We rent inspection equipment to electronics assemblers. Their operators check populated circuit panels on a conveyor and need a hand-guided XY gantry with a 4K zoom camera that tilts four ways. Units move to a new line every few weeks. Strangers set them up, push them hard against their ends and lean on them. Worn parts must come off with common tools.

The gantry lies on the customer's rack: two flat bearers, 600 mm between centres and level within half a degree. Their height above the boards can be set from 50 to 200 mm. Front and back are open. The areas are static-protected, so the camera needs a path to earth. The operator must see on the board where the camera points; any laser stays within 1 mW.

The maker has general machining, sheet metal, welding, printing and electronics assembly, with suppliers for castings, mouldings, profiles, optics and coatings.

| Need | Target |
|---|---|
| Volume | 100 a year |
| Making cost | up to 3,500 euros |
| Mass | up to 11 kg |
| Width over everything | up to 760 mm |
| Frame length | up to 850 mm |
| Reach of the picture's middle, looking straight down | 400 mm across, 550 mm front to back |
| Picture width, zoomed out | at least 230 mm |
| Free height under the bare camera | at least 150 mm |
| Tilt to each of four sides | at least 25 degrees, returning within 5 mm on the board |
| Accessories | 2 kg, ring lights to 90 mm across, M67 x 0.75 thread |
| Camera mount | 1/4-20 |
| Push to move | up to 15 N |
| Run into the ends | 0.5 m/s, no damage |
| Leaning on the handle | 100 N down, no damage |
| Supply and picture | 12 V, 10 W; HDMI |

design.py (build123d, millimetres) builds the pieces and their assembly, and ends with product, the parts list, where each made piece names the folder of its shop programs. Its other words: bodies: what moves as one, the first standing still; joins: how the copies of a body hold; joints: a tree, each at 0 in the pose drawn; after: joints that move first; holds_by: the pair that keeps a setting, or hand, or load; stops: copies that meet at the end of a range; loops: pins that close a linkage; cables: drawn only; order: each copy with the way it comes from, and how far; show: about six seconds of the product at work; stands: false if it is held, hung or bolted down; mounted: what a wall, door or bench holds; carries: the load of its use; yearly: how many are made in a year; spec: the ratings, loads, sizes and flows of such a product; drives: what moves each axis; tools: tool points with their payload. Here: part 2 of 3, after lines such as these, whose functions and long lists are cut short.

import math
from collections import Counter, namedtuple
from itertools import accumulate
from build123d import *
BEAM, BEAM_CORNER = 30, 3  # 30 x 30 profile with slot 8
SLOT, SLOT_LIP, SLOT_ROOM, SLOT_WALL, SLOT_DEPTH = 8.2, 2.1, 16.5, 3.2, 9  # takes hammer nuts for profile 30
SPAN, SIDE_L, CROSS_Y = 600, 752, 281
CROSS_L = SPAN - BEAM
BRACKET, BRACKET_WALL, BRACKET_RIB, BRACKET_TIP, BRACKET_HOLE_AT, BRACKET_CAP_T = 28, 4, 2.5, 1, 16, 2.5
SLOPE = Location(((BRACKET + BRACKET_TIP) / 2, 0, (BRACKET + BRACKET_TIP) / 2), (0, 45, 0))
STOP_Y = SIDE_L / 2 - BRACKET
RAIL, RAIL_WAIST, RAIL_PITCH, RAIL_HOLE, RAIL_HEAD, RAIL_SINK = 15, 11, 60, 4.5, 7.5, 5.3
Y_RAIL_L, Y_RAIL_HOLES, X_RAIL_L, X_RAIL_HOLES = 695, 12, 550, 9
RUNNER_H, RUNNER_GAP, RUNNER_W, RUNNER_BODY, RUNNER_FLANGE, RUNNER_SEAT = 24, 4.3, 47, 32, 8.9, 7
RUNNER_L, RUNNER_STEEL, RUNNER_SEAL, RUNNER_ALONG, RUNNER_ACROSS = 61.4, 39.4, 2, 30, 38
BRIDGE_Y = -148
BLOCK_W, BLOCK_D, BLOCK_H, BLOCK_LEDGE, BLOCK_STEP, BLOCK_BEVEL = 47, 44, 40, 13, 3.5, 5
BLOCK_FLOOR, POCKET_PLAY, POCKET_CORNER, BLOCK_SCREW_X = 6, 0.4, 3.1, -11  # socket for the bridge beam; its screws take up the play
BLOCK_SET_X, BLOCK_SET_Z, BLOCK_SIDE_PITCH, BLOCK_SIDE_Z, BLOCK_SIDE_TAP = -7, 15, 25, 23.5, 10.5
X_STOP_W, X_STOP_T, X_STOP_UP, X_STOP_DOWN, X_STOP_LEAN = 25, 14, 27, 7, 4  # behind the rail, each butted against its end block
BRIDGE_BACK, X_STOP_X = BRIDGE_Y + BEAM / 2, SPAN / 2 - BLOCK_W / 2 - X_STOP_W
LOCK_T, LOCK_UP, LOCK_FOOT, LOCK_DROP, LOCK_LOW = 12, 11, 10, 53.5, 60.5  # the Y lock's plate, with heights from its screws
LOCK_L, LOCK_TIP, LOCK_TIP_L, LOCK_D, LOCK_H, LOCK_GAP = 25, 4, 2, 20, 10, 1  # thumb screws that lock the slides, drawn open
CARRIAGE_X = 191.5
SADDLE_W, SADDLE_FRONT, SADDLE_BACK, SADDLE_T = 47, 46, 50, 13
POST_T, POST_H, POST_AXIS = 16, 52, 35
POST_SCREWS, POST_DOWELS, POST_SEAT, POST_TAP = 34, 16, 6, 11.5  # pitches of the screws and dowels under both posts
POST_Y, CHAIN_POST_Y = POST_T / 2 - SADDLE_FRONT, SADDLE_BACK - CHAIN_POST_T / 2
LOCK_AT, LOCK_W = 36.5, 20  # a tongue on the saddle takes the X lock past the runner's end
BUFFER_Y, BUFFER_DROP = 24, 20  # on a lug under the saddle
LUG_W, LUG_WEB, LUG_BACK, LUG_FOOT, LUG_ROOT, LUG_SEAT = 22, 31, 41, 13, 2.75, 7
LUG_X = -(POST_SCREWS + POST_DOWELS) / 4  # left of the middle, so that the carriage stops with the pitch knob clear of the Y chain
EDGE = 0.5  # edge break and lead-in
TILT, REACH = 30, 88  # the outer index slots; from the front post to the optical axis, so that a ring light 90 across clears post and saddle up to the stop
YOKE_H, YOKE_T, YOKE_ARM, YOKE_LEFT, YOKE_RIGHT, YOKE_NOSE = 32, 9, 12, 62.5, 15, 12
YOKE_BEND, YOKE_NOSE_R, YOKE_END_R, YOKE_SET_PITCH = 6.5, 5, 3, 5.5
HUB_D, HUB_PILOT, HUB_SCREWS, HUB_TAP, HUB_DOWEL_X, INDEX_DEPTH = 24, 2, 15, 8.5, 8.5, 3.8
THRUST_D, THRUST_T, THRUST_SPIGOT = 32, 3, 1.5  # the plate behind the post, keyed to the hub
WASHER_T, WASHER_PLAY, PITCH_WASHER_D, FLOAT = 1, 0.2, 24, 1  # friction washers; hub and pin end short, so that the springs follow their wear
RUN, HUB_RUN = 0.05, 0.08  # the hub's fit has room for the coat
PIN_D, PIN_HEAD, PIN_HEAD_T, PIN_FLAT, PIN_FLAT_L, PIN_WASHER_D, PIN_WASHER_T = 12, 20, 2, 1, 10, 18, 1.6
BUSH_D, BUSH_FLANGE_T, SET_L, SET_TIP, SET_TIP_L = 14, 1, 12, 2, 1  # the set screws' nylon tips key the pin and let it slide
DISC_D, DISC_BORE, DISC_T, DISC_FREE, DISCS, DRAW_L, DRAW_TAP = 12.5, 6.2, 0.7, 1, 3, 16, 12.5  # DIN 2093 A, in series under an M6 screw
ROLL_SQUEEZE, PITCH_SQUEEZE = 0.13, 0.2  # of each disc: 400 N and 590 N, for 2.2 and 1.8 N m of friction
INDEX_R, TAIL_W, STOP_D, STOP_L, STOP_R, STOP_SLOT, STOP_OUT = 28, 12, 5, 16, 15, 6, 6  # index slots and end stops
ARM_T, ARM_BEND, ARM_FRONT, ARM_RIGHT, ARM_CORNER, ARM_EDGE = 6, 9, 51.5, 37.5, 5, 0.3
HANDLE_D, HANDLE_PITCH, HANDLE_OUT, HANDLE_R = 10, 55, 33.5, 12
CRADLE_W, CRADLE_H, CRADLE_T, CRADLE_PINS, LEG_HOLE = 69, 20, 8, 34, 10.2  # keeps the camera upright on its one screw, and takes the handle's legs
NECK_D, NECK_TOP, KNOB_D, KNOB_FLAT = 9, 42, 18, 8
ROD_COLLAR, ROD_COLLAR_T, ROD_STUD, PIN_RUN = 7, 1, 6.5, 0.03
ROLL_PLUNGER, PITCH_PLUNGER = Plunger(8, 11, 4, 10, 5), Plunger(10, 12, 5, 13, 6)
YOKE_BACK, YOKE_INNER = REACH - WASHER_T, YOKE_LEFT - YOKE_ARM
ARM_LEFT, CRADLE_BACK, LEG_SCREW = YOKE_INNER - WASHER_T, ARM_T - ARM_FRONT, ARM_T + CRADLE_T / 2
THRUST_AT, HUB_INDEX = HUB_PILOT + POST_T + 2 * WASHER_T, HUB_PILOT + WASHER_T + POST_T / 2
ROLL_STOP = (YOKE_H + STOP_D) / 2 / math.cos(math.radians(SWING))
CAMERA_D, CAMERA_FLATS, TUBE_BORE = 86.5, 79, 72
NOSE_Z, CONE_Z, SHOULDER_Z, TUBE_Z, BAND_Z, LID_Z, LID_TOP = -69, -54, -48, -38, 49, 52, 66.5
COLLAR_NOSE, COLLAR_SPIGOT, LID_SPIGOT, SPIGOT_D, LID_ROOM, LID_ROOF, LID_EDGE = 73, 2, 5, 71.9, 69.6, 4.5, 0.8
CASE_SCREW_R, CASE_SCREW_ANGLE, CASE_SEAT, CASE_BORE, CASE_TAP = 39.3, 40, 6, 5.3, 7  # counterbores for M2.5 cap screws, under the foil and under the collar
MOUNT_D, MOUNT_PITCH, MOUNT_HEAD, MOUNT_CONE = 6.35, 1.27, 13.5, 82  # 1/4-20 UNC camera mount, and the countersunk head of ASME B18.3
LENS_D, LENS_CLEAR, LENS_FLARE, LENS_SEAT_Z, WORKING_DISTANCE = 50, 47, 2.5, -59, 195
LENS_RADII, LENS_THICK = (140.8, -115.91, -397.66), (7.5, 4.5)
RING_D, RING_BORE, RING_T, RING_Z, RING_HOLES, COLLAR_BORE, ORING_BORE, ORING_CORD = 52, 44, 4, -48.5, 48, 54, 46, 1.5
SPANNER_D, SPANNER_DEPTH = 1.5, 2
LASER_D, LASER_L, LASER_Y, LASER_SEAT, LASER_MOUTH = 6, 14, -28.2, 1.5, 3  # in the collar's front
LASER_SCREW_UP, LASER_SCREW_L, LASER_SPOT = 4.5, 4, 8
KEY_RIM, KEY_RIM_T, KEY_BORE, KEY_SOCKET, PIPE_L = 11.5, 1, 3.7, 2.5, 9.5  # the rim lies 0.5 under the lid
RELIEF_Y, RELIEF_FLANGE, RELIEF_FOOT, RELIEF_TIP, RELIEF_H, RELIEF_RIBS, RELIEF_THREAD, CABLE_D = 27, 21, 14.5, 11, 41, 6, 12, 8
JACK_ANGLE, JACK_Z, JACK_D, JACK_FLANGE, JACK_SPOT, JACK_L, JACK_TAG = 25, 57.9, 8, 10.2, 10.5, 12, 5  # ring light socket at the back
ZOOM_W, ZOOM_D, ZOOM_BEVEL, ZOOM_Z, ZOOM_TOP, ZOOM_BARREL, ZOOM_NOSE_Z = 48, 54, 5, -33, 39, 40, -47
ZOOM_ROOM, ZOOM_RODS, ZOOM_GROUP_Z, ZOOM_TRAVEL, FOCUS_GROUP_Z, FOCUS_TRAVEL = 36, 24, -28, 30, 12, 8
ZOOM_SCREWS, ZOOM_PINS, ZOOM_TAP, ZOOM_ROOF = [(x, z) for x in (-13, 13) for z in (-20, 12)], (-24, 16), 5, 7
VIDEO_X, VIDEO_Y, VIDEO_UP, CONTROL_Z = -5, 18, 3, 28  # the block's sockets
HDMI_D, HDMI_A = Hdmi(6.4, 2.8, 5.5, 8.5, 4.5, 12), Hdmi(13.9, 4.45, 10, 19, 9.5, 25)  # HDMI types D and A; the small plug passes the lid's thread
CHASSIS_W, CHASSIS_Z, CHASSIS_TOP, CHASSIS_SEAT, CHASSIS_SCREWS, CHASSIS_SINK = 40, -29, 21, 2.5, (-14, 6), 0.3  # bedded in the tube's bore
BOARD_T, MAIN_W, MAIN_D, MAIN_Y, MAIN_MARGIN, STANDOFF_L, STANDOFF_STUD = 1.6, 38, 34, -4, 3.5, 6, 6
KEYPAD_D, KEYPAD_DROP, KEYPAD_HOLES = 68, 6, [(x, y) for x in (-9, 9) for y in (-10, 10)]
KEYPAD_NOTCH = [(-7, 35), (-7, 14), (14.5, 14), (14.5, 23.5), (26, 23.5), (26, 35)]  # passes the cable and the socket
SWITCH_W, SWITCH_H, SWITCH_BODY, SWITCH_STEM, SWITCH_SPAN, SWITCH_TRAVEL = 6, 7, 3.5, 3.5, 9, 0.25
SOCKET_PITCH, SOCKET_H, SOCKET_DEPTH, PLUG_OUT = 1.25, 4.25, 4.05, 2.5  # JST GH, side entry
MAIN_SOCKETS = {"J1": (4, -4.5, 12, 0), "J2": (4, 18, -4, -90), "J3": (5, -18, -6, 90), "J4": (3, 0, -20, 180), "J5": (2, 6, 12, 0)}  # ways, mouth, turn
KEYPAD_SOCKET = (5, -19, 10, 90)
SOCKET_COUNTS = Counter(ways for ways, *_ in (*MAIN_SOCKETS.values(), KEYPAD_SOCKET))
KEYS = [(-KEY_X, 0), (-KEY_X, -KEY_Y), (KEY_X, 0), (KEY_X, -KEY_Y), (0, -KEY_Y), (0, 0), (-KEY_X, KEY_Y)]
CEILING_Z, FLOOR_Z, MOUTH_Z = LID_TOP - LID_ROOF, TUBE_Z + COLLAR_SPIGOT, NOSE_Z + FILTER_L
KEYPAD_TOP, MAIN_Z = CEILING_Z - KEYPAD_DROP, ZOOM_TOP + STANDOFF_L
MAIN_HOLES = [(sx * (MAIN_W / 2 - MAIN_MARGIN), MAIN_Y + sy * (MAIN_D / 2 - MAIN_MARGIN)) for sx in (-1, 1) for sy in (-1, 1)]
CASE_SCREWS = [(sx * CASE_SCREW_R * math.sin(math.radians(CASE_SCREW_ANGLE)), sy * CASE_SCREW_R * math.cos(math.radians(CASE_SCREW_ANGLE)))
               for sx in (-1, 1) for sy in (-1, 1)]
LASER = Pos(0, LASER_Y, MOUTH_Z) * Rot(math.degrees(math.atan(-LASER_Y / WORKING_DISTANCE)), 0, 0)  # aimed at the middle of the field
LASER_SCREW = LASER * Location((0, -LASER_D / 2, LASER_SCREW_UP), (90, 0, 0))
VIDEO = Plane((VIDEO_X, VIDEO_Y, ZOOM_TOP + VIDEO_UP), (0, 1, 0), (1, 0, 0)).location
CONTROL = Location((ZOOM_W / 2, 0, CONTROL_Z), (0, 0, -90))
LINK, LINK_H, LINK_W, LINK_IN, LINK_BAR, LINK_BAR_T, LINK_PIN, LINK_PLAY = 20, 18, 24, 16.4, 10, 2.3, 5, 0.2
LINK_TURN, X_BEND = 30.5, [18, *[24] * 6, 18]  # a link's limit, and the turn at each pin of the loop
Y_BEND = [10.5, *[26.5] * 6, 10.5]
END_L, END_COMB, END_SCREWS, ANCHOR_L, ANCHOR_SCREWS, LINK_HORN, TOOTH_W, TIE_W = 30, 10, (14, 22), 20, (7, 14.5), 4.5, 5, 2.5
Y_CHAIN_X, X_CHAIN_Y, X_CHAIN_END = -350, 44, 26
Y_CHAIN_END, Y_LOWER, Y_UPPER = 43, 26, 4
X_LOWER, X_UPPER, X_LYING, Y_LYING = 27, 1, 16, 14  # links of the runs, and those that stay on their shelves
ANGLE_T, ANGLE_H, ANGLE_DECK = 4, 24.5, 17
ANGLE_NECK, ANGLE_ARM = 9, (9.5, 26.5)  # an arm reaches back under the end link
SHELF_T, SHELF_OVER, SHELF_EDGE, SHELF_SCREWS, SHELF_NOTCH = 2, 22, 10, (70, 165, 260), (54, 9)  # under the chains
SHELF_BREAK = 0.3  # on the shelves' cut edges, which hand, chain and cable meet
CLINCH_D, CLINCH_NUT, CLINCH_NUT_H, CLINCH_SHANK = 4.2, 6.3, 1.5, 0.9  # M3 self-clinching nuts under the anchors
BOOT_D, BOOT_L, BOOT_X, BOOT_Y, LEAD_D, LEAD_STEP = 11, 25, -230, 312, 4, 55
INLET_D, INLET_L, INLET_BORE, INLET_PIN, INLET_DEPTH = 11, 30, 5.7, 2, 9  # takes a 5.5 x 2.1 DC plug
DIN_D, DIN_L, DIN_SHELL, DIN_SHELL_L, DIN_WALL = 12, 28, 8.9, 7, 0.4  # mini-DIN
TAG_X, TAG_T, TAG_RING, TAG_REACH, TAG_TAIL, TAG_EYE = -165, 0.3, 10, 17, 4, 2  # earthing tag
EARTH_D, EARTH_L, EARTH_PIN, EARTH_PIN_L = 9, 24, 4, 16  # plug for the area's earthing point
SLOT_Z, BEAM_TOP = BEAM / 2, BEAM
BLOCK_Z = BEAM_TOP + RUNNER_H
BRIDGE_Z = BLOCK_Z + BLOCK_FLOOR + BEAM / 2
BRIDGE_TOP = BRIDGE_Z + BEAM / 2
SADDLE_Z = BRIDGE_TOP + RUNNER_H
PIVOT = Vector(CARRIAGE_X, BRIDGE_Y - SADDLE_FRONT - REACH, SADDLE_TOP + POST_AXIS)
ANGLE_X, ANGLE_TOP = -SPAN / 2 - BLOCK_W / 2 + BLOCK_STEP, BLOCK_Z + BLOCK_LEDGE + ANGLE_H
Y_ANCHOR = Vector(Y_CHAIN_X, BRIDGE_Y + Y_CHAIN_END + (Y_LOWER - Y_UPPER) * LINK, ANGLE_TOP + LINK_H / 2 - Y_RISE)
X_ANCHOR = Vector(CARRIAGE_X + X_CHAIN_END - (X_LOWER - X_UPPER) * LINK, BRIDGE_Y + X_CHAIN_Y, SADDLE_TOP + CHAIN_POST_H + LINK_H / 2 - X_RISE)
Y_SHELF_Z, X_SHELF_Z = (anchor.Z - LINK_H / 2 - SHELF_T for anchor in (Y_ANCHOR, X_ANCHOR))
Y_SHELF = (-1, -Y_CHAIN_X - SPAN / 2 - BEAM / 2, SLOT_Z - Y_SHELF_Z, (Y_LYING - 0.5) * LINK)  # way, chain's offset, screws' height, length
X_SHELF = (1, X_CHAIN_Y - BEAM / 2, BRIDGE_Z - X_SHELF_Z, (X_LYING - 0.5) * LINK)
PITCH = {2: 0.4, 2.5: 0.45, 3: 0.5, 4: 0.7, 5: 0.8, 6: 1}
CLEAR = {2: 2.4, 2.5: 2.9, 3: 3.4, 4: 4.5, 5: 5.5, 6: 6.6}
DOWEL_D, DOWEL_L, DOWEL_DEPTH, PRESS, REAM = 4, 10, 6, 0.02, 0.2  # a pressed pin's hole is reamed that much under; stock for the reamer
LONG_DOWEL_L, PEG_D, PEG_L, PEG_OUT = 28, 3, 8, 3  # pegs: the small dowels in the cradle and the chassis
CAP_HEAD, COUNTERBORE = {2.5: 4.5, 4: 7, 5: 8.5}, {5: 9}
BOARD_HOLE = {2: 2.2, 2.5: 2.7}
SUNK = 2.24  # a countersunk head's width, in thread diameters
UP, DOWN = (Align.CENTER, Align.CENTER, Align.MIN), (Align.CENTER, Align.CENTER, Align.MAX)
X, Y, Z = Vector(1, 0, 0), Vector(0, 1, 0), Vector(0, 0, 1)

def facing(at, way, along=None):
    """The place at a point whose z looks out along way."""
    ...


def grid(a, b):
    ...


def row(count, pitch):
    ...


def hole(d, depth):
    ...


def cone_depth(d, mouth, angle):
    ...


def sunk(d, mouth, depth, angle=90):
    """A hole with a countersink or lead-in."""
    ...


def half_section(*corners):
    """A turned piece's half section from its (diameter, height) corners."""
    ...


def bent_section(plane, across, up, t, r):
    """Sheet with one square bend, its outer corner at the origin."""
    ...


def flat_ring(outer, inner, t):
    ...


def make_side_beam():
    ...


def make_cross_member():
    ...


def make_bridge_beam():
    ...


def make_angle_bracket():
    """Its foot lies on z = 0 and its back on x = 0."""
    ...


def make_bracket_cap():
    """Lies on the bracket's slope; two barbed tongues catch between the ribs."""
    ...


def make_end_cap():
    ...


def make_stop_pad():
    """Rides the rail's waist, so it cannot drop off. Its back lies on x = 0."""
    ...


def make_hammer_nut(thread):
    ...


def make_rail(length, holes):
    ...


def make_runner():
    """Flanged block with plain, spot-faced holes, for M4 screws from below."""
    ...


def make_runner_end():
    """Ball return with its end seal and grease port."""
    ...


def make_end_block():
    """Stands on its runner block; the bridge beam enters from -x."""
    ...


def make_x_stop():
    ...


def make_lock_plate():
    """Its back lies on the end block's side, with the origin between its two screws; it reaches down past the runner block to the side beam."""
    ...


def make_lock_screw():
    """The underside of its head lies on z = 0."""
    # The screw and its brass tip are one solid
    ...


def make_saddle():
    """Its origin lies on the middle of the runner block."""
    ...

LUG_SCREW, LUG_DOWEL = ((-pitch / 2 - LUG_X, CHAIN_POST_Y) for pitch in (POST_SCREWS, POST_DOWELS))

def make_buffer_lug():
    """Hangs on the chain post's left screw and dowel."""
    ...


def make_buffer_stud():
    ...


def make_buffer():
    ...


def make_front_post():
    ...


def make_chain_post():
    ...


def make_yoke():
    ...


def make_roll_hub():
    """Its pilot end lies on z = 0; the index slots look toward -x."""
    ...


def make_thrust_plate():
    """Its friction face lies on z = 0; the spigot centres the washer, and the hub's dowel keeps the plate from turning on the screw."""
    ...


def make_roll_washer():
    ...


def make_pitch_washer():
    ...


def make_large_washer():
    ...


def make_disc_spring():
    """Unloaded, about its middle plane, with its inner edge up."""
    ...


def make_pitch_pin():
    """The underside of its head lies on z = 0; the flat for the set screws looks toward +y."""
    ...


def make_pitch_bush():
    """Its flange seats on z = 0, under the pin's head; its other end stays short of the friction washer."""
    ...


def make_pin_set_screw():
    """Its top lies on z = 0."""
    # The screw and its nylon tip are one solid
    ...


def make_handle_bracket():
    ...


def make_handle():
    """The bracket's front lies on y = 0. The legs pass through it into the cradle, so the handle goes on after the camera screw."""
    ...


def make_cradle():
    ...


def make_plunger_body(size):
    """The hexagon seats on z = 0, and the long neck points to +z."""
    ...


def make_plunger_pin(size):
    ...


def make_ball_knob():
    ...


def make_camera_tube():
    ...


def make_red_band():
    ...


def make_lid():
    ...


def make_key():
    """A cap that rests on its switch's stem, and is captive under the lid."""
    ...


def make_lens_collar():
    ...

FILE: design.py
def make_lens_ring():
    with BuildPart() as ring:
        revolve(half_section((RING_BORE, 0), (RING_D - 2 * EDGE, 0), (RING_D, EDGE), (RING_D, RING_T - EDGE), (RING_D - 2 * EDGE, RING_T), (RING_BORE, RING_T)), Axis.Z)
        with Locations(*[(x, 0, RING_T) for x in row(2, RING_HOLES)]):  # for a pin spanner
            hole(SPANNER_D, SPANNER_DEPTH)
    return ring.part


def sag(radius, r):
    return radius - math.copysign(math.sqrt(radius ** 2 - r ** 2), radius)


def lens(d, top, r_top, low, r_low):
    """Glass between two round faces: their heights on the axis, and their radii."""
    with BuildPart() as glass:
        with BuildSketch(Plane.XZ):
            with BuildLine():
                a = ThreePointArc(*[(r, top - sag(r_top, r)) for r in (0, d / 4, d / 2)])
                b = ThreePointArc(*[(r, low - sag(r_low, r)) for r in (0, d / 4, d / 2)])
                Line(a @ 0, b @ 0)
                Line(a @ 1, b @ 1)
            make_face()
        revolve(axis=Axis.Z)
    return glass.part


LENS_BACK = sag(LENS_RADII[2], LENS_D / 2)  # the flint's rim lies on z = 0


def make_lens_flint():
    return lens(LENS_D, LENS_BACK + LENS_THICK[1], LENS_RADII[1], LENS_BACK, LENS_RADII[2])


def make_lens_crown():
    return lens(LENS_D, LENS_BACK + sum(LENS_THICK), LENS_RADII[0], LENS_BACK + LENS_THICK[1], LENS_RADII[1])


def make_o_ring():
    with BuildPart() as ring:
        Torus((ORING_BORE + ORING_CORD) / 2, ORING_CORD / 2)
    return ring.part


def make_laser():
    with BuildPart() as laser:
        Cylinder((LASER_D - RUN) / 2, LASER_L, align=UP)
        Cylinder(LASER_MOUTH / 2, 1, align=UP, mode=Mode.SUBTRACT)
    return laser.part


def make_strain_relief():
    """Its flange seats on z = 0."""
    # Moulded on the cable over a brass nipple that carries the thread; the two are one solid
    with BuildPart() as relief:
        revolve(half_section((CABLE_D, -LID_ROOF), (RELIEF_THREAD, -LID_ROOF), (RELIEF_THREAD, 0), (RELIEF_FLANGE, 0),
                             (RELIEF_FLANGE, 2), (RELIEF_FLANGE - 3, 4.5), (RELIEF_FOOT, 5.5),
                             (RELIEF_TIP, RELIEF_H), (CABLE_D, RELIEF_H)), Axis.Z)
        for k in range(RELIEF_RIBS):
            with Locations(Location((0, 0, 10 + 5 * k), (0, 0, 90 * k))):
                add(flat_ring(RELIEF_FLANGE, CABLE_D + 1.6, 1.6) - Box(RELIEF_FLANGE, 2.5, 4, mode=Mode.PRIVATE), mode=Mode.SUBTRACT)
    return relief.part


def make_light_socket():
    with BuildPart() as socket:
        revolve(half_section((0, -JACK_L), (JACK_D, -JACK_L), (JACK_D, 0), (JACK_FLANGE, 0), (JACK_FLANGE, 1), (JACK_FLANGE - 1, 1.5),
                             (3.9, 1.5), (3.9, -7.5), (1.3, -7.5), (1.3, 0.5), (0, 0.5)), Axis.Z)
        with Locations(*[(0, y, -JACK_L) for y in (0, 2.6)]):
            Box(1.6, 0.3, JACK_TAG, align=DOWN)
    return socket.part


def make_zoom_block():
    """The bought camera block: case, guide rods, two steppers with their lead screws, sensor, sockets and threaded inserts."""
    low, high = ZOOM_Z + 2, ZOOM_TOP - ZOOM_ROOF
    with BuildPart() as block:
        with Locations((0, 0, ZOOM_Z)):
            Box(ZOOM_W, ZOOM_D, ZOOM_TOP - ZOOM_Z, align=UP)
            chamfer(block.edges().filter_by(Axis.Z), ZOOM_BEVEL)
            Cylinder(ZOOM_BARREL / 2, ZOOM_Z - ZOOM_NOSE_Z, align=DOWN)
            hole(ZOOM_ROOM, ZOOM_Z - ZOOM_NOSE_Z)
            Cylinder(ZOOM_RODS / 2, 2, align=UP, mode=Mode.SUBTRACT)
        with Locations((0, 0, low)):
            Box(ZOOM_ROOM, ZOOM_ROOM, high - low, align=UP, mode=Mode.SUBTRACT)
            with Locations(*grid(ZOOM_RODS, ZOOM_RODS)):
                Cylinder(1, high - low, align=UP)
        with Locations((0, 0, high)):
            Box(10, 8, 1.5, align=DOWN)
            with Locations(*grid(ZOOM_RODS, ZOOM_RODS)[1:3]):
                Cylinder(4, 7, align=DOWN)
        with Locations(*[facing((x, ZOOM_D / 2, z), Y) for x, z in ZOOM_SCREWS]):
            hole(2.5, ZOOM_TAP)
        with Locations(*[facing((0, ZOOM_D / 2, z), Y) for z in ZOOM_PINS]):
            hole(PEG_D, PEG_OUT + 1)
        with Locations(*[(x, y, ZOOM_TOP) for x, y in MAIN_HOLES]):
            hole(2.5, STANDOFF_STUD + EDGE)
        with Locations(VIDEO):
            Box(HDMI_D.w, 2 * VIDEO_UP, HDMI_D.shell_l + 2, align=DOWN)
        extrude(VIDEO * hdmi_section(HDMI_D, -0.02), amount=-HDMI_D.shell_l - EDGE, mode=Mode.SUBTRACT)
        extrude(CONTROL * plug_section(4, -0.02), amount=SOCKET_DEPTH - 1, dir=-X, mode=Mode.SUBTRACT)
    return block.part


def make_lens_group():
    with BuildPart() as group:
        with BuildSketch():
            RectangleRounded(ZOOM_RODS + 7, ZOOM_RODS + 7, 3.5)
            with Locations(*grid(ZOOM_RODS, ZOOM_RODS)):
                Circle(1.05, mode=Mode.SUBTRACT)
        extrude(amount=4)
        Cylinder(10, 6, align=UP)
        Cylinder(8, 6, align=UP, mode=Mode.SUBTRACT)
        add(lens(16.4, 5, 20, 1, -60))
    return group.part


def make_front_lens():
    return lens(ZOOM_ROOM - 0.05, 6, 300, 0, -70)


def chassis_outline():
    """The block's back lies on the flat, and the round is the tube's bore."""
    with BuildSketch() as outline:
        Circle(TUBE_BORE / 2)
        with Locations((0, ZOOM_D / 2)):
            Rectangle(CHASSIS_W, TUBE_BORE, align=(Align.CENTER, Align.MIN), mode=Mode.INTERSECT)
    return outline.sketch


def make_chassis():
    flat, t = ZOOM_D / 2, (TUBE_BORE - ZOOM_D) / 2
    with BuildPart() as chassis:
        extrude(Pos(0, 0, CHASSIS_Z) * chassis_outline(), amount=CHASSIS_TOP - CHASSIS_Z)
        with Locations(*[facing((x, flat + t, z), Y) for x, z in ZOOM_SCREWS]):
            hole(CLEAR[2.5], t)
            hole(CASE_BORE, t - CHASSIS_SEAT)
        for d, heights in ((4, CHASSIS_SCREWS), (PEG_D - PRESS, ZOOM_PINS)):
            with Locations(*[facing((0, flat, z), -Y) for z in heights]):
                hole(d, t)
    return chassis.part


def main_board_outline():
    with BuildSketch() as outline:
        with Locations((0, MAIN_Y)):
            RectangleRounded(MAIN_W, MAIN_D, 2)
    return outline.sketch


def keypad_board_outline():
    with BuildSketch() as outline:
        Circle(KEYPAD_D / 2)
        Polygon(*KEYPAD_NOTCH, align=None, mode=Mode.SUBTRACT)
        fillet([outline.vertices().sort_by_distance((*p, 0))[0] for p in KEYPAD_NOTCH[1:4]], 1)
    return outline.sketch


def make_interface_board():
    with BuildPart() as board:
        extrude(main_board_outline(), amount=BOARD_T)
        with Locations(*MAIN_HOLES):
            Hole(BOARD_HOLE[2.5] / 2)
    return board.part


def make_keypad_board():
    with BuildPart() as board:
        extrude(keypad_board_outline(), amount=BOARD_T)
        with Locations(*KEYPAD_HOLES):
            Hole(BOARD_HOLE[2] / 2)
    return board.part


def make_switch_body():
    with BuildPart() as body:
        Box(SWITCH_W, SWITCH_W, SWITCH_BODY, align=UP)
        with Locations((0, 0, SWITCH_BODY)):
            hole(SWITCH_STEM + 0.2, 0.8 + SWITCH_TRAVEL)
        with GridLocations(1, 4.5, 1, 2):
            Box(SWITCH_SPAN, 0.7, 0.3, align=UP)
    return body.part


def make_switch_button():
    with BuildPart() as button:
        with Locations((0, 0, SWITCH_H)):
            Cylinder(SWITCH_STEM / 2, SWITCH_H - SWITCH_BODY + 0.8, align=DOWN)
        chamfer(button.edges().group_by(Axis.Z)[-1], 0.15)
    return button.part


def plug_section(ways, play):
    """A plug's keyed section, at the socket's mouth."""
    with BuildSketch(Plane.XZ) as section:
        with Locations((0, SOCKET_H / 2)):
            Rectangle(ways * SOCKET_PITCH + 1 + play, 2.4 + play)
        with Locations((0, SOCKET_H / 2 + 1.3)):
            Rectangle(1.5 + play, 0.6 + play)
    return section.sketch


def make_socket(ways):
    """Its mouth lies on y = 0 and opens toward +y."""
    with BuildPart() as socket:
        Box(ways * SOCKET_PITCH + 3.25, SOCKET_DEPTH, SOCKET_H, align=(Align.CENTER, Align.MAX, Align.MIN))
        extrude(plug_section(ways, -0.02), amount=SOCKET_DEPTH - 1, dir=-Y, mode=Mode.SUBTRACT)
    return socket.part


def make_plug(ways):
    with BuildPart() as plug:
        extrude(plug_section(ways, 0), amount=SOCKET_DEPTH - 1, dir=-Y)
        extrude(plug_section(ways, 0), amount=PLUG_OUT, dir=Y)
    return plug.part


def hdmi_section(size, play):
    """The shell, keyed by its two cut corners."""
    with BuildSketch() as section:
        Rectangle(size.shell_w + play, size.shell_h + play)
        chamfer(section.vertices().group_by(Axis.Y)[0], size.shell_h / 3)
    return section.sketch


def make_hdmi_plug(size):
    """Its shoulder lies on z = 0, and the shell points to -z."""
    with BuildPart() as plug:
        with BuildSketch():
            RectangleRounded(size.w, size.h, size.h / 3)
        extrude(amount=size.l)
        extrude(hdmi_section(size, 0), amount=-size.shell_l)
    return plug.part


def make_standoff(d, flats, length, stud, depth):
    neck, undercut = d - 1.3 * PITCH[d], 1.5 * PITCH[d]
    with BuildPart() as standoff:
        with BuildSketch():
            RegularPolygon(flats / 2, 6, major_radius=False, rotation=30)
        extrude(amount=length)
        revolve(half_section((0, 0), (neck, 0), (neck, -undercut), (d, -undercut), (d, -stud), (0, -stud)), Axis.Z)
        with Locations((0, 0, length)):
            hole(d, depth)
    return standoff.part


def make_board_standoff():
    return make_standoff(2.5, 5, STANDOFF_L, STANDOFF_STUD, 4.5)


def make_keypad_standoff():
    return make_standoff(2, 4, KEYPAD_DROP, 3, 3.5)


# ======================================================================== energy chains and their supports
# A link runs along x from its pins to its eyes
CHEEK = (LINK_W - LINK_IN - 2 * LINK_PLAY) / 4
HALF = LINK_H / 2


def cheeks(shape, outer):
    """A pair of side plates, in the inner or the outer layer."""
    for side in (-1, 1):
        middle = LINK_W / 2 - CHEEK / 2 if outer else LINK_IN / 2 + CHEEK / 2
        extrude(Plane.XZ.offset(side * middle) * shape, amount=CHEEK / 2, both=True)


def plate(start, end, round_at, eye=False):
    with BuildSketch() as shape:
        with Locations(((start + end) / 2, 0)):
            Rectangle(end - start, LINK_H)
        with Locations(*[(x, 0) for x in round_at]):
            Circle(HALF)
            if eye:
                Circle((LINK_PIN + LINK_PLAY) / 2, mode=Mode.SUBTRACT)
    return shape.sketch


def web(start, end, clear_at, window=None):
    """The full thickness of both cheeks, clear of the plates that turn beside it."""
    with BuildSketch() as shape:
        add(plate(start, end, []))
        with Locations(*[(x, 0) for x in clear_at]):
            Circle(HALF + LINK_PLAY, mode=Mode.SUBTRACT)
        if window:
            add(window, mode=Mode.SUBTRACT)
    for side in (-1, 1):
        extrude(Plane.XZ.offset(side * (LINK_W + LINK_IN) / 4) * shape.sketch, amount=(LINK_W - LINK_IN) / 4, both=True)


def pinned_end():
    cheeks(plate(0, HALF + 2 * LINK_PLAY, [0]), False)
    with Locations(facing((0, LINK_W / 2 - 0.3, 0), Y), facing((0, 0.3 - LINK_W / 2, 0), -Y)):
        Cylinder(LINK_PIN / 2, CHEEK + LINK_PLAY, align=DOWN)


def crossbar(start, length, side):
    with Locations((start + length / 2, 0, side * (HALF - LINK_BAR_T / 2))):
        Box(length, LINK_IN, LINK_BAR_T)


def tie_tooth(start, length, side, y=0):
    """A barbed tooth that the cable is tied to."""
    with Locations((start, y, side * (CABLE_D + LINK_BAR_T) / 2)):
        Box(length, TOOTH_W, LINK_BAR_T, align=(Align.MIN, Align.CENTER, Align.CENTER))
        with Locations((0, 0, side * (LINK_H - CABLE_D - LINK_BAR_T) / 4)):
            Box(2, TOOTH_W, (LINK_H - CABLE_D - LINK_BAR_T) / 2, align=(Align.MIN, Align.CENTER, Align.CENTER))
        with Locations((length, 0)):
            Box(1.5, TOOTH_W + 1.5, LINK_BAR_T, align=(Align.MAX, Align.CENTER, Align.CENTER))


def make_chain_link():
    with BuildPart() as link:
        pinned_end()
        web(LINK_HORN, LINK - LINK_HORN, [0, LINK])
        cheeks(plate(LINK / 2, LINK, [LINK], eye=True), True)
        for side in (-1, 1):
            crossbar((LINK - LINK_BAR) / 2 - 2, LINK_BAR, side)
    return link.part


def make_chain_end():
    """The moving end link, with its strain relief comb; it stands on its +z side."""
    with BuildSketch() as window:
        with Locations((END_L - 6, 0)):
            Rectangle(5, 7)
    with BuildPart() as end:
        pinned_end()
        web(LINK_HORN, END_L, [0], window.sketch)
        crossbar(HALF + 0.5, END_L - HALF - 0.5, 1)
        for y in row(3, 9):
            tie_tooth(END_L - 1, END_COMB + 1, 1, y)
        with Locations(*[facing((x, 0, HALF - LINK_BAR_T), -Z) for x in END_SCREWS]):
            sunk(CLEAR[3], SUNK * 3, LINK_BAR_T)
    return end.part


def make_chain_anchor():
    """The fixed end link; its eyes lie at the origin and it runs toward -x."""
    with BuildPart() as anchor:
        cheeks(plate(-ANCHOR_L, 0, [0], eye=True), True)
        web(-ANCHOR_L, -LINK_HORN, [0])
        with Locations(*[(-ANCHOR_L, y, 0) for y in row(2, (LINK_W + LINK_IN) / 2)]):
            Cylinder(HALF, (LINK_W - LINK_IN) / 2, rotation=(90, 0, 0))
        crossbar(-ANCHOR_L - 1, ANCHOR_L - 1, -1)
        crossbar(-ANCHOR_L - 1, 3, 1)
        with Locations(Rot(0, 0, 180)):
            tie_tooth(ANCHOR_L, HALF, -1)
        with Locations(*[(-x, 0, LINK_BAR_T - HALF) for x in ANCHOR_SCREWS]):
            sunk(CLEAR[3], SUNK * 3, LINK_BAR_T)
    return anchor.part


def make_cable_tie():
    """Round the cable, which runs along x, and the tooth under it."""
    r, low = CABLE_D / 2, CABLE_D / 2 + LINK_BAR_T
    with BuildPart() as tie:
        with BuildSketch(Plane.YZ):
            for grow, mode in ((1, Mode.ADD), (0, Mode.SUBTRACT)):
                Circle(r + grow, mode=mode)
                Rectangle(TOOTH_W + 2 * grow, low + grow, align=(Align.CENTER, Align.MAX), mode=mode)
        extrude(amount=TIE_W / 2, both=True)
        with Locations((0, 0, r + 0.3)):
            Box(4.7, 5, 3.3, align=UP)
    return tie.part


def angle_deck():
    """The chain angle's top, seen from above: x outward from the end block, y to the front."""
    reach, near, far = ANGLE_X - Y_CHAIN_X + LINK_W / 2, *(-Y_CHAIN_END - a for a in ANGLE_ARM)
    with BuildSketch() as deck:
        Polygon((0, -BLOCK_D / 2), (ANGLE_NECK, -BLOCK_D / 2), (ANGLE_NECK, far), (reach, far), (reach, near),
                (ANGLE_DECK, near), (ANGLE_DECK, BLOCK_D / 2), (0, BLOCK_D / 2), align=None)
        fillet([v for v in deck.vertices() if v.Y < -BLOCK_D / 2 - 1], 3)
    return deck.sketch


def make_chain_angle():
    """Its top lies on z = 0, its back on x = 0."""
    with BuildPart() as angle:
        extrude(bent_section(Plane((0, 0, 0), X, Y), 2 * LINK_W, ANGLE_H, ANGLE_T, ANGLE_T), amount=2 * BLOCK_D, both=True)
        extrude(angle_deck(), amount=-ANGLE_H, mode=Mode.INTERSECT)
        with Locations(*[facing((0, y, BLOCK_SIDE_Z - BLOCK_LEDGE - ANGLE_H), -X) for y in row(2, BLOCK_SIDE_PITCH)]):
            hole(CLEAR[4], ANGLE_T)
        with Locations(*[(ANGLE_X - Y_CHAIN_X, -Y_CHAIN_END - y) for y in END_SCREWS]):
            hole(3, ANGLE_T)
    return angle.part


def shelf(way, offset, height, length, notch=None):
    """Its back lies on y = 0 and its underside on z = 0; the chain's first pin is at x = 0."""
    with BuildPart() as sheet:
        extrude(bent_section(Plane.YZ.offset(-way * SHELF_OVER), offset + SHELF_EDGE, height + SHELF_EDGE, SHELF_T, SHELF_T), amount=length + SHELF_OVER, dir=X * way)
        if notch:  # clears the end block and the stop
            Box(2 * notch[0], 2 * notch[1], 4 * height, mode=Mode.SUBTRACT)
        lengthwise = sheet.edges().filter_by(Axis.X)
        chamfer(lengthwise.group_by(Axis.Z)[-1] + lengthwise.filter_by_position(Axis.Y, 3 * SHELF_T, offset + 2 * SHELF_EDGE), SHELF_BREAK)
        with Locations(*[facing((way * x, 0, height), -Y) for x in SHELF_SCREWS]):
            hole(CLEAR[4], SHELF_T)
        with Locations(*[(-way * x, offset, SHELF_T) for x in ANCHOR_SCREWS]):
            hole(CLINCH_D, SHELF_T)
    return sheet.part


def make_y_shelf():
    return shelf(*Y_SHELF)


def make_x_shelf():
    return shelf(*X_SHELF, SHELF_NOTCH)


def make_clinch_nut():
    """Its body stands on z = 0, and its shank goes down into the sheet."""
    with BuildPart() as nut:
        revolve(half_section((3, -CLINCH_SHANK), (CLINCH_D, -CLINCH_SHANK), (CLINCH_D, 0), (CLINCH_NUT, 0), (CLINCH_NUT, CLINCH_NUT_H), (3, CLINCH_NUT_H)), Axis.Z)
    return nut.part


def make_cable_boot():
    """Shrunk over the place where the compound cable parts into its leads."""
    with BuildPart() as boot:
        revolve(half_section((CABLE_D, 0), (CABLE_D + 1, 0), (BOOT_D, BOOT_L / 3), (BOOT_D, BOOT_L), (BOOT_D - 1, BOOT_L), (CABLE_D, BOOT_L / 3)), Axis.Z)
    return boot.part


def make_dc_inlet():
    """Its lead enters at z = 0."""
    floor = INLET_L - INLET_DEPTH
    with BuildPart() as inlet:
        revolve(half_section((0, 0), (LEAD_D + 2, 0), (INLET_D, INLET_L / 3), (INLET_D, INLET_L), (INLET_BORE, INLET_L), (INLET_BORE, floor),
                             (INLET_PIN, floor), (INLET_PIN, INLET_L - 1), (0, INLET_L - 1)), Axis.Z)
    return inlet.part


def make_serial_plug():
    """Its lead enters at z = 0."""
    # The pins inside the shell are left out
    top, bore = DIN_L + DIN_SHELL_L, DIN_SHELL - 2 * DIN_WALL
    with BuildPart() as plug:
        revolve(half_section((0, 0), (LEAD_D + 2, 0), (DIN_D, DIN_L / 3), (DIN_D, DIN_L), (DIN_SHELL, DIN_L), (DIN_SHELL, top),
                             (bore, top), (bore, DIN_L), (0, DIN_L)), Axis.Z)
        with Locations((0, bore / 2, DIN_L)):
            Box(2, DIN_WALL, DIN_SHELL_L, align=UP)
    return plug.part


def make_frame_tag():
    """Its ring lies on z = 0, and its tail points to +x."""
    with BuildPart() as tag:
        with BuildSketch():
            Circle(TAG_RING / 2)
            with Locations((TAG_REACH / 2, 0)):
                SlotOverall(TAG_REACH, TAG_TAIL)
            Circle(CLEAR[6] / 2, mode=Mode.SUBTRACT)
            with Locations((TAG_REACH - TAG_TAIL / 2, 0)):
                Circle(TAG_EYE / 2, mode=Mode.SUBTRACT)
        extrude(amount=TAG_T)
    return tag.part


def make_earth_plug():
    """Its lead enters at z = 0."""
    top = EARTH_L + EARTH_PIN_L
    with BuildPart() as plug:
        revolve(half_section((0, 0), (LEAD_D, 0), (EARTH_D, EARTH_L / 3), (EARTH_D, EARTH_L), (EARTH_PIN, EARTH_L), (EARTH_PIN, top), (0, top)), Axis.Z)
    return plug.part


# ======================================================================== screws and pins
def screw(d, length, head, key, key_depth):
    """A shank below z = 0 under a head's (diameter, height) corners, with a hexagon socket."""
    top = head[-1][1]
    with BuildPart() as bolt:
        revolve(half_section((0, -length), (0.76 * d, -length), (d, 0.12 * d - length), *head, (0, top)), Axis.Z)
        with BuildSketch(Plane.XY.offset(top)):
            RegularPolygon(key / 2, 6, major_radius=False)
        extrude(amount=-key_depth, mode=Mode.SUBTRACT)
    return bolt.part


def make_cap_screw(d, length):
    w = CAP_HEAD[d]
    return screw(d, length, [(d, 0), (w, 0), (w, 0.9 * d), (0.9 * w, d)], {2.5: 2, 4: 3, 5: 4}[d], 0.55 * d)


def make_button_screw(d, length):
    w, h = {4: 7.6, 6: 10.5}[d], 0.55 * d
    return screw(d, length, [(d, 0), (w, 0), (w, 0.15 * h), (0.88 * w, 0.5 * h), (0.68 * w, 0.82 * h), (0.48 * w, h)], {4: 2.5, 6: 4}[d], 0.33 * d)


def make_sunk_screw(d, length, head=None, angle=90):
    w = head or SUNK * d
    return screw(d, length, [(d, -cone_depth(d, w, angle)), (w, 0)], {3: 2, 4: 2.5}.get(d, 4), 0.4 * d)


def make_set_screw(d, length):
    return screw(d, length, [(d, 0)], d / 2, 0.5 * d)

def make_pan_screw(d, length):
    w, h = 2 * d, {2: 1.6, 2.5: 2.1}[d]
    with BuildPart() as bolt:
        revolve(half_section((0, -length), (0.76 * d, -length), (d, 0.12 * d - length), (d, 0), (w, 0), (w, 0.45 * h), (0.6 * w, h), (0, h)), Axis.Z)
        with Locations((0, 0, h)):
            with PolarLocations(0, 2, angular_range=180):
                Box(d, 0.2 * d, 0.6 * h, align=DOWN, mode=Mode.SUBTRACT)
    return bolt.part


def make_dowel(d, length):
    with BuildPart() as dowel:
        Cylinder(d / 2, length, align=UP)
        chamfer(dowel.edges().filter_by(GeomType.CIRCLE), 0.1 * d)
    return dowel.part


# ======================================================================== places
class Chain:
    """An energy chain from its anchor, along the lower run and round the loop to its end link, which is screwed to the moving body."""

    def __init__(self, name, anchor, way, lying, lower, bend, upper, fixed, moving, first):
        self.name, self.lying, self.lower, self.bend, self.moving = name, lying, lower, bend, moving
        self.count = lower + len(bend) - 1 + upper
        self.anchor = place = facing(anchor, Z, way)
        self.pins = []
        for turn in self.turns(0):
            self.pins.append(place * Rot(0, -turn, 0))
            place = self.pins[-1] * Pos(LINK, 0, 0)
        *self.links, self.end = self.pins
        self.axis = way.cross(Z)
        self.copies = [f"Chain link-{first + k}" for k in range(self.count)]
        self.bodies = [fixed if k < lying else f"{name} link {k + 1}" for k in range(self.count)] + [f"{name} end"]
        self.screws = [self.anchor * Pos(-x, 0, LINK_BAR_T - HALF) for x in ANCHOR_SCREWS]
        self.screws += [self.end * Location((x, 0, HALF - LINK_BAR_T), (180, 0, 0)) for x in END_SCREWS]
        self.nuts = [self.anchor * facing((-x, 0, -HALF - SHELF_T), -Z) for x in ANCHOR_SCREWS]
        self.ties = [self.anchor * Pos(-ANCHOR_L - 5, 0, 0), self.end * Location((END_L + END_COMB / 2, 0, 0), (180, 0, 0))]

    def turns(self, steps):
        """The turn at each pin when the moving end has gone back by that many pairs of links."""
        return ([0] * (self.lower - steps) + self.bend + [0] * self.count)[:self.count + 1]

    def joints(self):
        return [{"name": f"{self.name} {k + 1}", "type": "hinge", "on": self.bodies[k - 1], "moves": self.bodies[k], "at": self.pins[k].position, "axis": self.axis,
                 "range": [-turn, LINK_TURN - turn], "limp": True} for k, turn in enumerate(self.turns(0)) if k >= self.lying]

    def loops(self):
        return [{"between": [self.bodies[-1], self.moving], "at": screw.position, "axis": Z} for screw in self.screws[2:]]

    def rolled(self, steps):
        """Its hinges after those steps; three in the loop find their own angle."""
        free = [self.lower - steps + k for k in (1, 4, 6)]
        return {f"{self.name} {k + 1}": now - drawn for k, (now, drawn) in enumerate(zip(self.turns(steps), self.turns(0))) if k >= self.lying and k not in free}

    def cable(self):
        """The cable's way, from the moving end to the anchor."""
        stations = [(self.bodies[-1], self.end, END_L + END_COMB), *[(b, p, LINK / 2) for b, p in zip(self.bodies, self.pins)][::-1],
                    (self.bodies[0], self.anchor, -ANCHOR_L - HALF)]
        return [[body, (place * Pos(x, 0, 0)).position, -place.x_axis.direction] for body, place, x in stations]


y_chain = Chain("Y chain", Y_ANCHOR, -Y, Y_LYING, Y_LOWER, Y_BEND, Y_UPPER, "frame", "bridge", 1)
x_chain = Chain("X chain", X_ANCHOR, X, X_LYING, X_LOWER, X_BEND, X_UPPER, "bridge", "carriage", y_chain.count + 1)
CHAINS, SIDES = (y_chain, x_chain), (-1, 1)

# Places on a slot have x along it, and z out of the beam's face.
Y_RAILS = [facing((s * SPAN / 2, 0, BEAM_TOP), Z, Y) for s in SIDES]
X_RAIL = Pos(0, BRIDGE_Y, BRIDGE_TOP)
RUNNERS = [*(rail * Pos(BRIDGE_Y, 0, 0) for rail in Y_RAILS), X_RAIL * Pos(CARRIAGE_X, 0, 0)]
RAIL_SLOTS = [rail * Pos(x, 0, 0) for rail, holes in zip((*Y_RAILS, X_RAIL), (Y_RAIL_HOLES, Y_RAIL_HOLES, X_RAIL_HOLES)) for x in row(holes, RAIL_PITCH)]
STOP_BRACKETS = [facing((s * SPAN / 2, e * STOP_Y, BEAM_TOP), Z, Y * e) for s in SIDES for e in SIDES]
CORNER_BRACKETS = [facing((s * CROSS_L / 2, CROSS_Y - BEAM / 2, SLOT_Z), X * -s, -Y) for s in SIDES]
BRACKETS = STOP_BRACKETS + CORNER_BRACKETS
BRACKET_SLOTS = [b * Pos(BRACKET_HOLE_AT, 0, 0) for b in BRACKETS] + [b * facing((0, 0, BRACKET_HOLE_AT), X, Z) for b in CORNER_BRACKETS]
BLOCKS = [facing((s * SPAN / 2, BRIDGE_Y, BLOCK_Z), Z, X * s) for s in SIDES]
BLOCK_SLOTS = [b * facing((BLOCK_SCREW_X, 0, BLOCK_FLOOR), -Z, X) for b in BLOCKS]
X_STOP_SLOTS = [facing((s * (X_STOP_X + X_STOP_W / 2), BRIDGE_BACK, BRIDGE_Z), Y, X) for s in SIDES]
Y_SHELF_AT, X_SHELF_AT = facing((-SPAN / 2 - BEAM / 2, Y_ANCHOR.Y, Y_SHELF_Z), Z, Y), Pos(X_ANCHOR.X, BRIDGE_BACK, X_SHELF_Z)
SHELF_SLOTS = [at * facing((way * x, 0, height), Y, X) for at, (way, _, height, _) in ((Y_SHELF_AT, Y_SHELF), (X_SHELF_AT, X_SHELF)) for x in SHELF_SCREWS]
TAG_SLOT = facing((TAG_X, CROSS_Y + BEAM / 2, SLOT_Z), Y, -X)
FRAME_TAG = TAG_SLOT * Pos(0, 0, PIN_WASHER_T)
BOOT = facing((BOOT_X, BOOT_Y, BOOT_D / 2), X, Y)
INLET = facing((TAG_X + LEAD_STEP / 2, BOOT_Y - INLET_D + 2, INLET_D / 2), X, Y)
SERIAL = facing((INLET.position.X + LEAD_STEP, BOOT_Y, DIN_D / 2), X, Y)
MONITOR = facing((SERIAL.position.X + 2 * LEAD_STEP, BOOT_Y, HDMI_A.h / 2), -X, -Y)
EARTH = facing((MONITOR.position.X + LEAD_STEP, BOOT_Y, EARTH_D / 2), X, Y)
EARTH_START = (FRAME_TAG * Pos(TAG_TAIL / 2 - TAG_REACH, 0, 2 * TAG_T + 1)).position  # on the second tag, which points the other way
SADDLE = Pos(CARRIAGE_X, BRIDGE_Y, SADDLE_Z)
LUG = SADDLE * Pos(LUG_X, 0, 0)
BUFFERS = [LUG * facing((s * LUG_W / 2, BUFFER_Y, -BUFFER_DROP), X * s) for s in SIDES]
LOCKS = [facing((SPAN / 2 + BEAM / 2 + LOCK_GAP + LOCK_L, BRIDGE_Y, BLOCK_Z + BLOCK_SIDE_Z - LOCK_DROP), X),
         SADDLE * Pos(-LOCK_AT, 0, RAIL - RUNNER_H + LOCK_GAP + LOCK_L)]
POST_SEATS = [SADDLE * facing((x, y, SADDLE_T - POST_SEAT), -Z) for y in (POST_Y, CHAIN_POST_Y) for x in row(2, POST_SCREWS)]
POST_PINS = [SADDLE * facing((x, y, SADDLE_T + DOWEL_L / 2), -Z) for y in (POST_Y, CHAIN_POST_Y) for x in row(2, POST_DOWELS)]
del POST_SEATS[2]  # the lug's longer screw and dowel stand here
LUG_PIN = POST_PINS.pop(2)
HEAD = Pos(PIVOT)
HUB = HEAD * facing((0, YOKE_BACK - HUB_PILOT, 0), Y, X)
PIN_END = HEAD * facing((-YOKE_LEFT, 0, 0), -X)
STACKS = [(HUB * Pos(0, 0, THRUST_AT + THRUST_T), DISC_FREE - ROLL_SQUEEZE), (PIN_END * Pos(0, 0, PIN_WASHER_T), DISC_FREE - PITCH_SQUEEZE)]  # seat, height a disc
PLUNGERS = [HEAD * facing((-SADDLE_W / 2, REACH + POST_T / 2, 0), -X, Y), HEAD * facing((-YOKE_LEFT, INDEX_R, 0), -X, Y)]
PEGS = [*[HEAD * facing((x, CRADLE_BACK - PEG_OUT, 0), Y) for x in row(2, CRADLE_PINS)], *[HEAD * facing((0, ZOOM_D / 2 - PEG_OUT, z), Y) for z in ZOOM_PINS]]
LENS = HEAD * Pos(0, 0, LENS_SEAT_Z + sag(LENS_RADII[2], LENS_CLEAR / 2) - LENS_BACK)
SOCKETS = {name: HEAD * Location((x, y, MAIN_Z + BOARD_T), (0, 0, turn)) for name, (_, x, y, turn) in MAIN_SOCKETS.items()}
SOCKETS["keypad"] = HEAD * Location((*KEYPAD_SOCKET[1:3], KEYPAD_TOP - BOARD_T), (0, 0, KEYPAD_SOCKET[3])) * Rot(0, 180, 0)
SOCKETS["block"] = HEAD * CONTROL
KEY_SEATS = [HEAD * Pos(x, y, KEYPAD_TOP + SWITCH_H - KEY_SOCKET) for x, y in KEYS]
IN_SLOT = Pos(0, 0, -SLOT_LIP)

if __name__ == "__main__":
    side_beam, y_rail, runner, runner_end = make_side_beam(), make_rail(Y_RAIL_L, Y_RAIL_HOLES), make_runner(), make_runner_end()
    bracket, bracket_cap, end_cap, pad = make_angle_bracket(), make_bracket_cap(), make_end_cap(), make_stop_pad()
    end_block, x_stop, washer, key, group = make_end_block(), make_x_stop(), make_roll_washer(), make_key(), make_lens_group()
    link, anchor, chain_end, tie = make_chain_link(), make_chain_anchor(), make_chain_end(), make_cable_tie()
    buffer, buffer_stud, disc, large_washer, knob = make_buffer(), make_buffer_stud(), make_disc_spring(), make_large_washer(), make_ball_knob()
    switch, button, board_standoff, standoff = make_switch_body(), make_switch_button(), make_board_standoff(), make_keypad_standoff()
    sockets, plugs = {n: make_socket(n) for n in SOCKET_COUNTS}, {n: make_plug(n) for n in SOCKET_COUNTS}
    nut4, nut6, clinch_nut = make_hammer_nut(4), make_hammer_nut(6), make_clinch_nut()
    lock_screw, frame_tag = make_lock_screw(), make_frame_tag()
    peg, dowel, long_dowel, stop_pin = (make_dowel(*size) for size in ((PEG_D, PEG_L), (DOWEL_D, DOWEL_L), (DOWEL_D, LONG_DOWEL_L), (STOP_D, STOP_L)))
    m4x12, m4x16, m5x16, m25x6, m25x12 = (make_cap_screw(*size) for size in ((4, 12), (4, 16), (5, 16), (2.5, 6), (2.5, 12)))
    button4, button6, draw_screw = make_button_screw(4, 8), make_button_screw(6, 10), make_button_screw(6, DRAW_L)
    sunk3, sunk4, long_sunk4, sunk6 = (make_sunk_screw(*size) for size in ((3, 6), (4, 14), (4, 20), (6, 12)))
    set4, set5, pan2, pan25 = make_pin_set_screw(), make_set_screw(5, 6), make_pan_screw(2, 4), make_pan_screw(2.5, 5)
    assembly = Compound(children=[
        *[facing((s * SPAN / 2, 0, SLOT_Z), Y, X) * side_beam for s in SIDES],  # Side beam
        facing((0, CROSS_Y, SLOT_Z), X, Y) * make_cross_member(),  # Cross member-1
        *[place * bracket for place in BRACKETS],  # Angle bracket
        *[place * SLOPE * bracket_cap for place in BRACKETS],  # Bracket cap
        *[place * Pos(0, 0, BRACKET_WALL) * button6 for place in BRACKET_SLOTS],  # Bracket screw
        *[place * IN_SLOT * nut6 for place in BRACKET_SLOTS + BLOCK_SLOTS + [TAG_SLOT]],  # Hammer nut M6
        *[place * IN_SLOT * nut4 for place in RAIL_SLOTS + SHELF_SLOTS + X_STOP_SLOTS],  # Hammer nut M4
        *[facing((s * SPAN / 2, e * SIDE_L / 2, SLOT_Z), Y * e, X) * end_cap for s in SIDES for e in SIDES],  # End cap
        *[place * pad for place in STOP_BRACKETS],  # Stop pad
        *[place * y_rail for place in Y_RAILS],  # Y rail
        *[place * runner for place in RUNNERS[:2]],  # Y runner
        *[place * Rot(0, 0, turn) * runner_end for place in RUNNERS[:2] for turn in (0, 180)],  # Y runner end
        X_RAIL * make_rail(X_RAIL_L, X_RAIL_HOLES),  # X rail-1
        RUNNERS[2] * runner,  # X runner-1
        *[RUNNERS[2] * Rot(0, 0, turn) * runner_end for turn in (0, 180)],  # X runner end
        *[place * Pos(0, 0, RAIL - RAIL_SINK) * m4x16 for place in RAIL_SLOTS],  # Rail screw
        *[place * facing((x, y, RUNNER_H - RUNNER_SEAT), -Z) * m4x12 for place in RUNNERS for x, y in grid(RUNNER_ALONG, RUNNER_ACROSS)],  # Runner screw
        facing((0, BRIDGE_Y, BRIDGE_Z), X, Z) * make_bridge_beam(),  # Bridge beam-1
        *[place * end_block for place in BLOCKS],  # End block
        *[place * Pos(0, 0, BLOCK_FLOOR) * sunk6 for place in BLOCK_SLOTS],  # Beam screw
        *[place * facing((BLOCK_SET_X, -BEAM / 2 - 6, BLOCK_SET_Z), -Y) * set5 for place in BLOCKS],  # Beam set screw
        *[facing(place.position, X, Y) * x_stop for place in X_STOP_SLOTS],  # X stop
        *[place * Pos(0, 0, X_STOP_T) * long_sunk4 for place in X_STOP_SLOTS],  # Stop screw
        Y_SHELF_AT * make_y_shelf(),  # Y shelf-1
        X_SHELF_AT * make_x_shelf(),  # X shelf-1
        *[place * Pos(0, 0, SHELF_T) * button4 for place in SHELF_SLOTS],  # Shelf screw
        facing((ANGLE_X, BRIDGE_Y, ANGLE_TOP), Z, -X) * make_chain_angle(),  # Chain angle-1
        *[block * facing((BLOCK_W / 2 - BLOCK_STEP + ANGLE_T, y, BLOCK_SIDE_Z), X) * m4x12 for block in BLOCKS for y in row(2, BLOCK_SIDE_PITCH)],  # Angle screw
        BLOCKS[1] * Pos(BLOCK_W / 2 - BLOCK_STEP, 0, BLOCK_SIDE_Z) * make_lock_plate(),  # Lock plate-1
        *[place * lock_screw for place in LOCKS],  # Lock screw
        TAG_SLOT * large_washer,  # Tag washer-1
        *[FRAME_TAG * Location((0, 0, k * TAG_T), (0, 0, 180 * k)) * frame_tag for k in range(2)],  # Frame tag
        FRAME_TAG * Pos(0, 0, 2 * TAG_T) * button6,  # Tag screw-1
        BOOT * make_cable_boot(),  # Cable boot-1
        INLET * make_dc_inlet(),  # DC inlet-1
        SERIAL * make_serial_plug(),  # Serial plug-1
        MONITOR * make_hdmi_plug(HDMI_A),  # Monitor plug-1
        EARTH * make_earth_plug(),  # Earth plug-1
        *[chain.anchor * anchor for chain in CHAINS],  # Chain anchor
        *[place * link for chain in CHAINS for place in chain.links],  # Chain link
        *[chain.end * chain_end for chain in CHAINS],  # Chain end
        *[place * sunk3 for chain in CHAINS for place in chain.screws],  # Chain screw
        *[place * clinch_nut for chain in CHAINS for place in chain.nuts],  # Clinch nut
        *[place * tie for chain in CHAINS for place in chain.ties],  # Cable tie
        SADDLE * make_saddle(),  # Saddle-1
        SADDLE * Pos(0, POST_Y, SADDLE_T) * make_front_post(),  # Front post-1
        SADDLE * Pos(0, CHAIN_POST_Y, SADDLE_T) * make_chain_post(),  # Chain post-1
        *[place * m5x16 for place in POST_SEATS],  # Post screw
        *[place * dowel for place in POST_PINS],  # Dowel
        HUB * Pos(HUB_DOWEL_X, 0, THRUST_AT + THRUST_T - FLOAT - LONG_DOWEL_L) * long_dowel,  # Long dowel-1
        LUG_PIN * long_dowel,  # Long dowel-2
        LUG * make_buffer_lug(),  # Buffer lug-1
        LUG * facing((*LUG_SCREW, -LUG_SEAT), -Z) * make_cap_screw(5, 30),  # Lug screw-1
        *[place * buffer_stud for place in BUFFERS],  # Buffer stud
        *[place * buffer for place in BUFFERS],  # Buffer
        HEAD * facing((0, REACH - STOP_OUT, -ROLL_STOP), Y) * stop_pin,  # Stop pin-1
        HEAD * facing((STOP_OUT - YOKE_INNER, STOP_R, 0), -X) * stop_pin,  # Stop pin-2
        HEAD * make_yoke(),  # Yoke-1
        HUB * make_roll_hub(),  # Roll hub-1
        *[HEAD * facing((0, YOKE_BACK - YOKE_T, z), -Y) * sunk4 for z in row(2, HUB_SCREWS)],  # Hub screw
        *[HUB * Pos(0, 0, z) * washer for z in (HUB_PILOT, THRUST_AT - WASHER_T)],  # Roll washer
        HUB * Pos(0, 0, THRUST_AT) * make_thrust_plate(),  # Thrust plate-1
        HEAD * facing((ARM_T + BUSH_FLANGE_T - ARM_LEFT, 0, 0), -X, -Y) * make_pitch_pin(),  # Pitch pin-1
        HEAD * facing((ARM_T - ARM_LEFT, 0, 0), X) * make_pitch_bush(),  # Pitch bush-1
        HEAD * facing((-ARM_LEFT, 0, 0), -X) * make_pitch_washer(),  # Pitch washer-1
        PIN_END * large_washer,  # Pin washer-1
        *[seat * Location((0, 0, (k + 0.5) * high), (180 * k, 0, 0)) * disc for seat, high in STACKS for k in range(DISCS)],  # Disc spring
        *[seat * Pos(0, 0, DISCS * high) * draw_screw for seat, high in STACKS],  # Friction screw
        *[HEAD * Pos(YOKE_ARM / 2 - YOKE_LEFT + x, 0, PIN_D / 2 - PIN_FLAT + SET_L) * set4 for x in row(2, YOKE_SET_PITCH)],  # Pin set screw
        PLUNGERS[0] * make_plunger_body(ROLL_PLUNGER),  # Roll plunger-1
        PLUNGERS[0] * make_plunger_pin(ROLL_PLUNGER),  # Roll plunger pin-1
        PLUNGERS[1] * make_plunger_body(PITCH_PLUNGER),  # Pitch plunger-1
        PLUNGERS[1] * make_plunger_pin(PITCH_PLUNGER),  # Pitch plunger pin-1
        *[place * Pos(0, 0, NECK_TOP + ROD_COLLAR_T) * knob for place in PLUNGERS],  # Ball knob
        HEAD * make_handle_bracket(),  # Handle bracket-1
        HEAD * Pos(0, -ARM_FRONT, 0) * make_handle(),  # Handle-1
        HEAD * make_cradle(),  # Cradle-1
        *[place * peg for place in PEGS],  # Peg
        *[HEAD * facing((x, LEG_SCREW - ARM_FRONT, -CRADLE_H / 2), -Z) * m4x12 for x in row(2, HANDLE_PITCH)],  # Handle screw
        HEAD * facing((0, -ARM_FRONT, 0), -Y) * make_sunk_screw(MOUNT_D, 16, MOUNT_HEAD, MOUNT_CONE),  # Camera screw-1
        HEAD * make_camera_tube(),  # Camera tube-1
        HEAD * make_red_band(),  # Red band-1
        HEAD * make_lid(),  # Lid-1
        HEAD * make_lens_collar(),  # Lens collar-1
        *[HEAD * facing((x, y, z), way) * m25x12 for z, way in ((TUBE_Z - CASE_SEAT, -Z), (BAND_Z + CASE_SEAT, Z)) for x, y in CASE_SCREWS],  # Case screw
        LENS * make_lens_flint(),  # Lens flint-1
        LENS * make_lens_crown(),  # Lens crown-1
        HEAD * Pos(0, 0, RING_Z - 0.4 * ORING_CORD) * make_o_ring(),  # O-ring-1
        HEAD * Pos(0, 0, RING_Z) * make_lens_ring(),  # Lens ring-1
        HEAD * LASER * Pos(0, 0, LASER_SEAT) * make_laser(),  # Laser-1
        HEAD * LASER_SCREW * Pos(0, 0, LASER_SCREW_L - RUN / 2) * make_set_screw(5, LASER_SCREW_L),  # Laser screw-1
        HEAD * make_chassis(),  # Chassis-1
        HEAD * make_zoom_block(),  # Zoom block-1
        HEAD * Pos(0, 0, ZOOM_GROUP_Z) * group,  # Lens group-1
        HEAD * Pos(0, 0, FOCUS_GROUP_Z) * group,  # Lens group-2
        HEAD * Pos(0, 0, ZOOM_NOSE_Z + 1) * make_front_lens(),  # Front lens-1
        *[HEAD * facing((x, ZOOM_D / 2 + CHASSIS_SEAT, z), Y) * m25x6 for x, z in ZOOM_SCREWS],  # Block screw
        *[HEAD * facing((0, CAMERA_D / 2 - CHASSIS_SINK, z), Y) * sunk4 for z in CHASSIS_SCREWS],  # Chassis screw
        *[HEAD * Pos(x, y, ZOOM_TOP) * board_standoff for x, y in MAIN_HOLES],  # Board standoff
        HEAD * VIDEO * make_hdmi_plug(HDMI_D),  # Video plug-1
        HEAD * Pos(0, 0, MAIN_Z) * make_interface_board(),  # Interface board-1
        *[HEAD * Pos(x, y, MAIN_Z + BOARD_T) * pan25 for x, y in MAIN_HOLES],  # Board screw
        *[SOCKETS[name] * sockets[4] for name in ("J1", "J2")],  # Socket 4
        SOCKETS["J4"] * sockets[3],  # Socket 3-1
        SOCKETS["J5"] * sockets[2],  # Socket 2-1
        *[SOCKETS[name] * sockets[5] for name in ("J3", "keypad")],  # Socket 5
        *[SOCKETS[name] * plugs[4] for name in ("J1", "J2", "block")],  # Plug 4
        SOCKETS["J4"] * plugs[3],  # Plug 3-1
        SOCKETS["J5"] * plugs[2],  # Plug 2-1
        *[SOCKETS[name] * plugs[5] for name in ("J3", "keypad")],  # Plug 5
        HEAD * Pos(0, 0, KEYPAD_TOP - BOARD_T) * make_keypad_board(),  # Keypad board-1
        *[HEAD * facing((x, y, CEILING_Z), -Z) * standoff for x, y in KEYPAD_HOLES],  # Keypad standoff
        *[HEAD * facing((x, y, KEYPAD_TOP - BOARD_T), -Z) * pan2 for x, y in KEYPAD_HOLES],  # Keypad screw
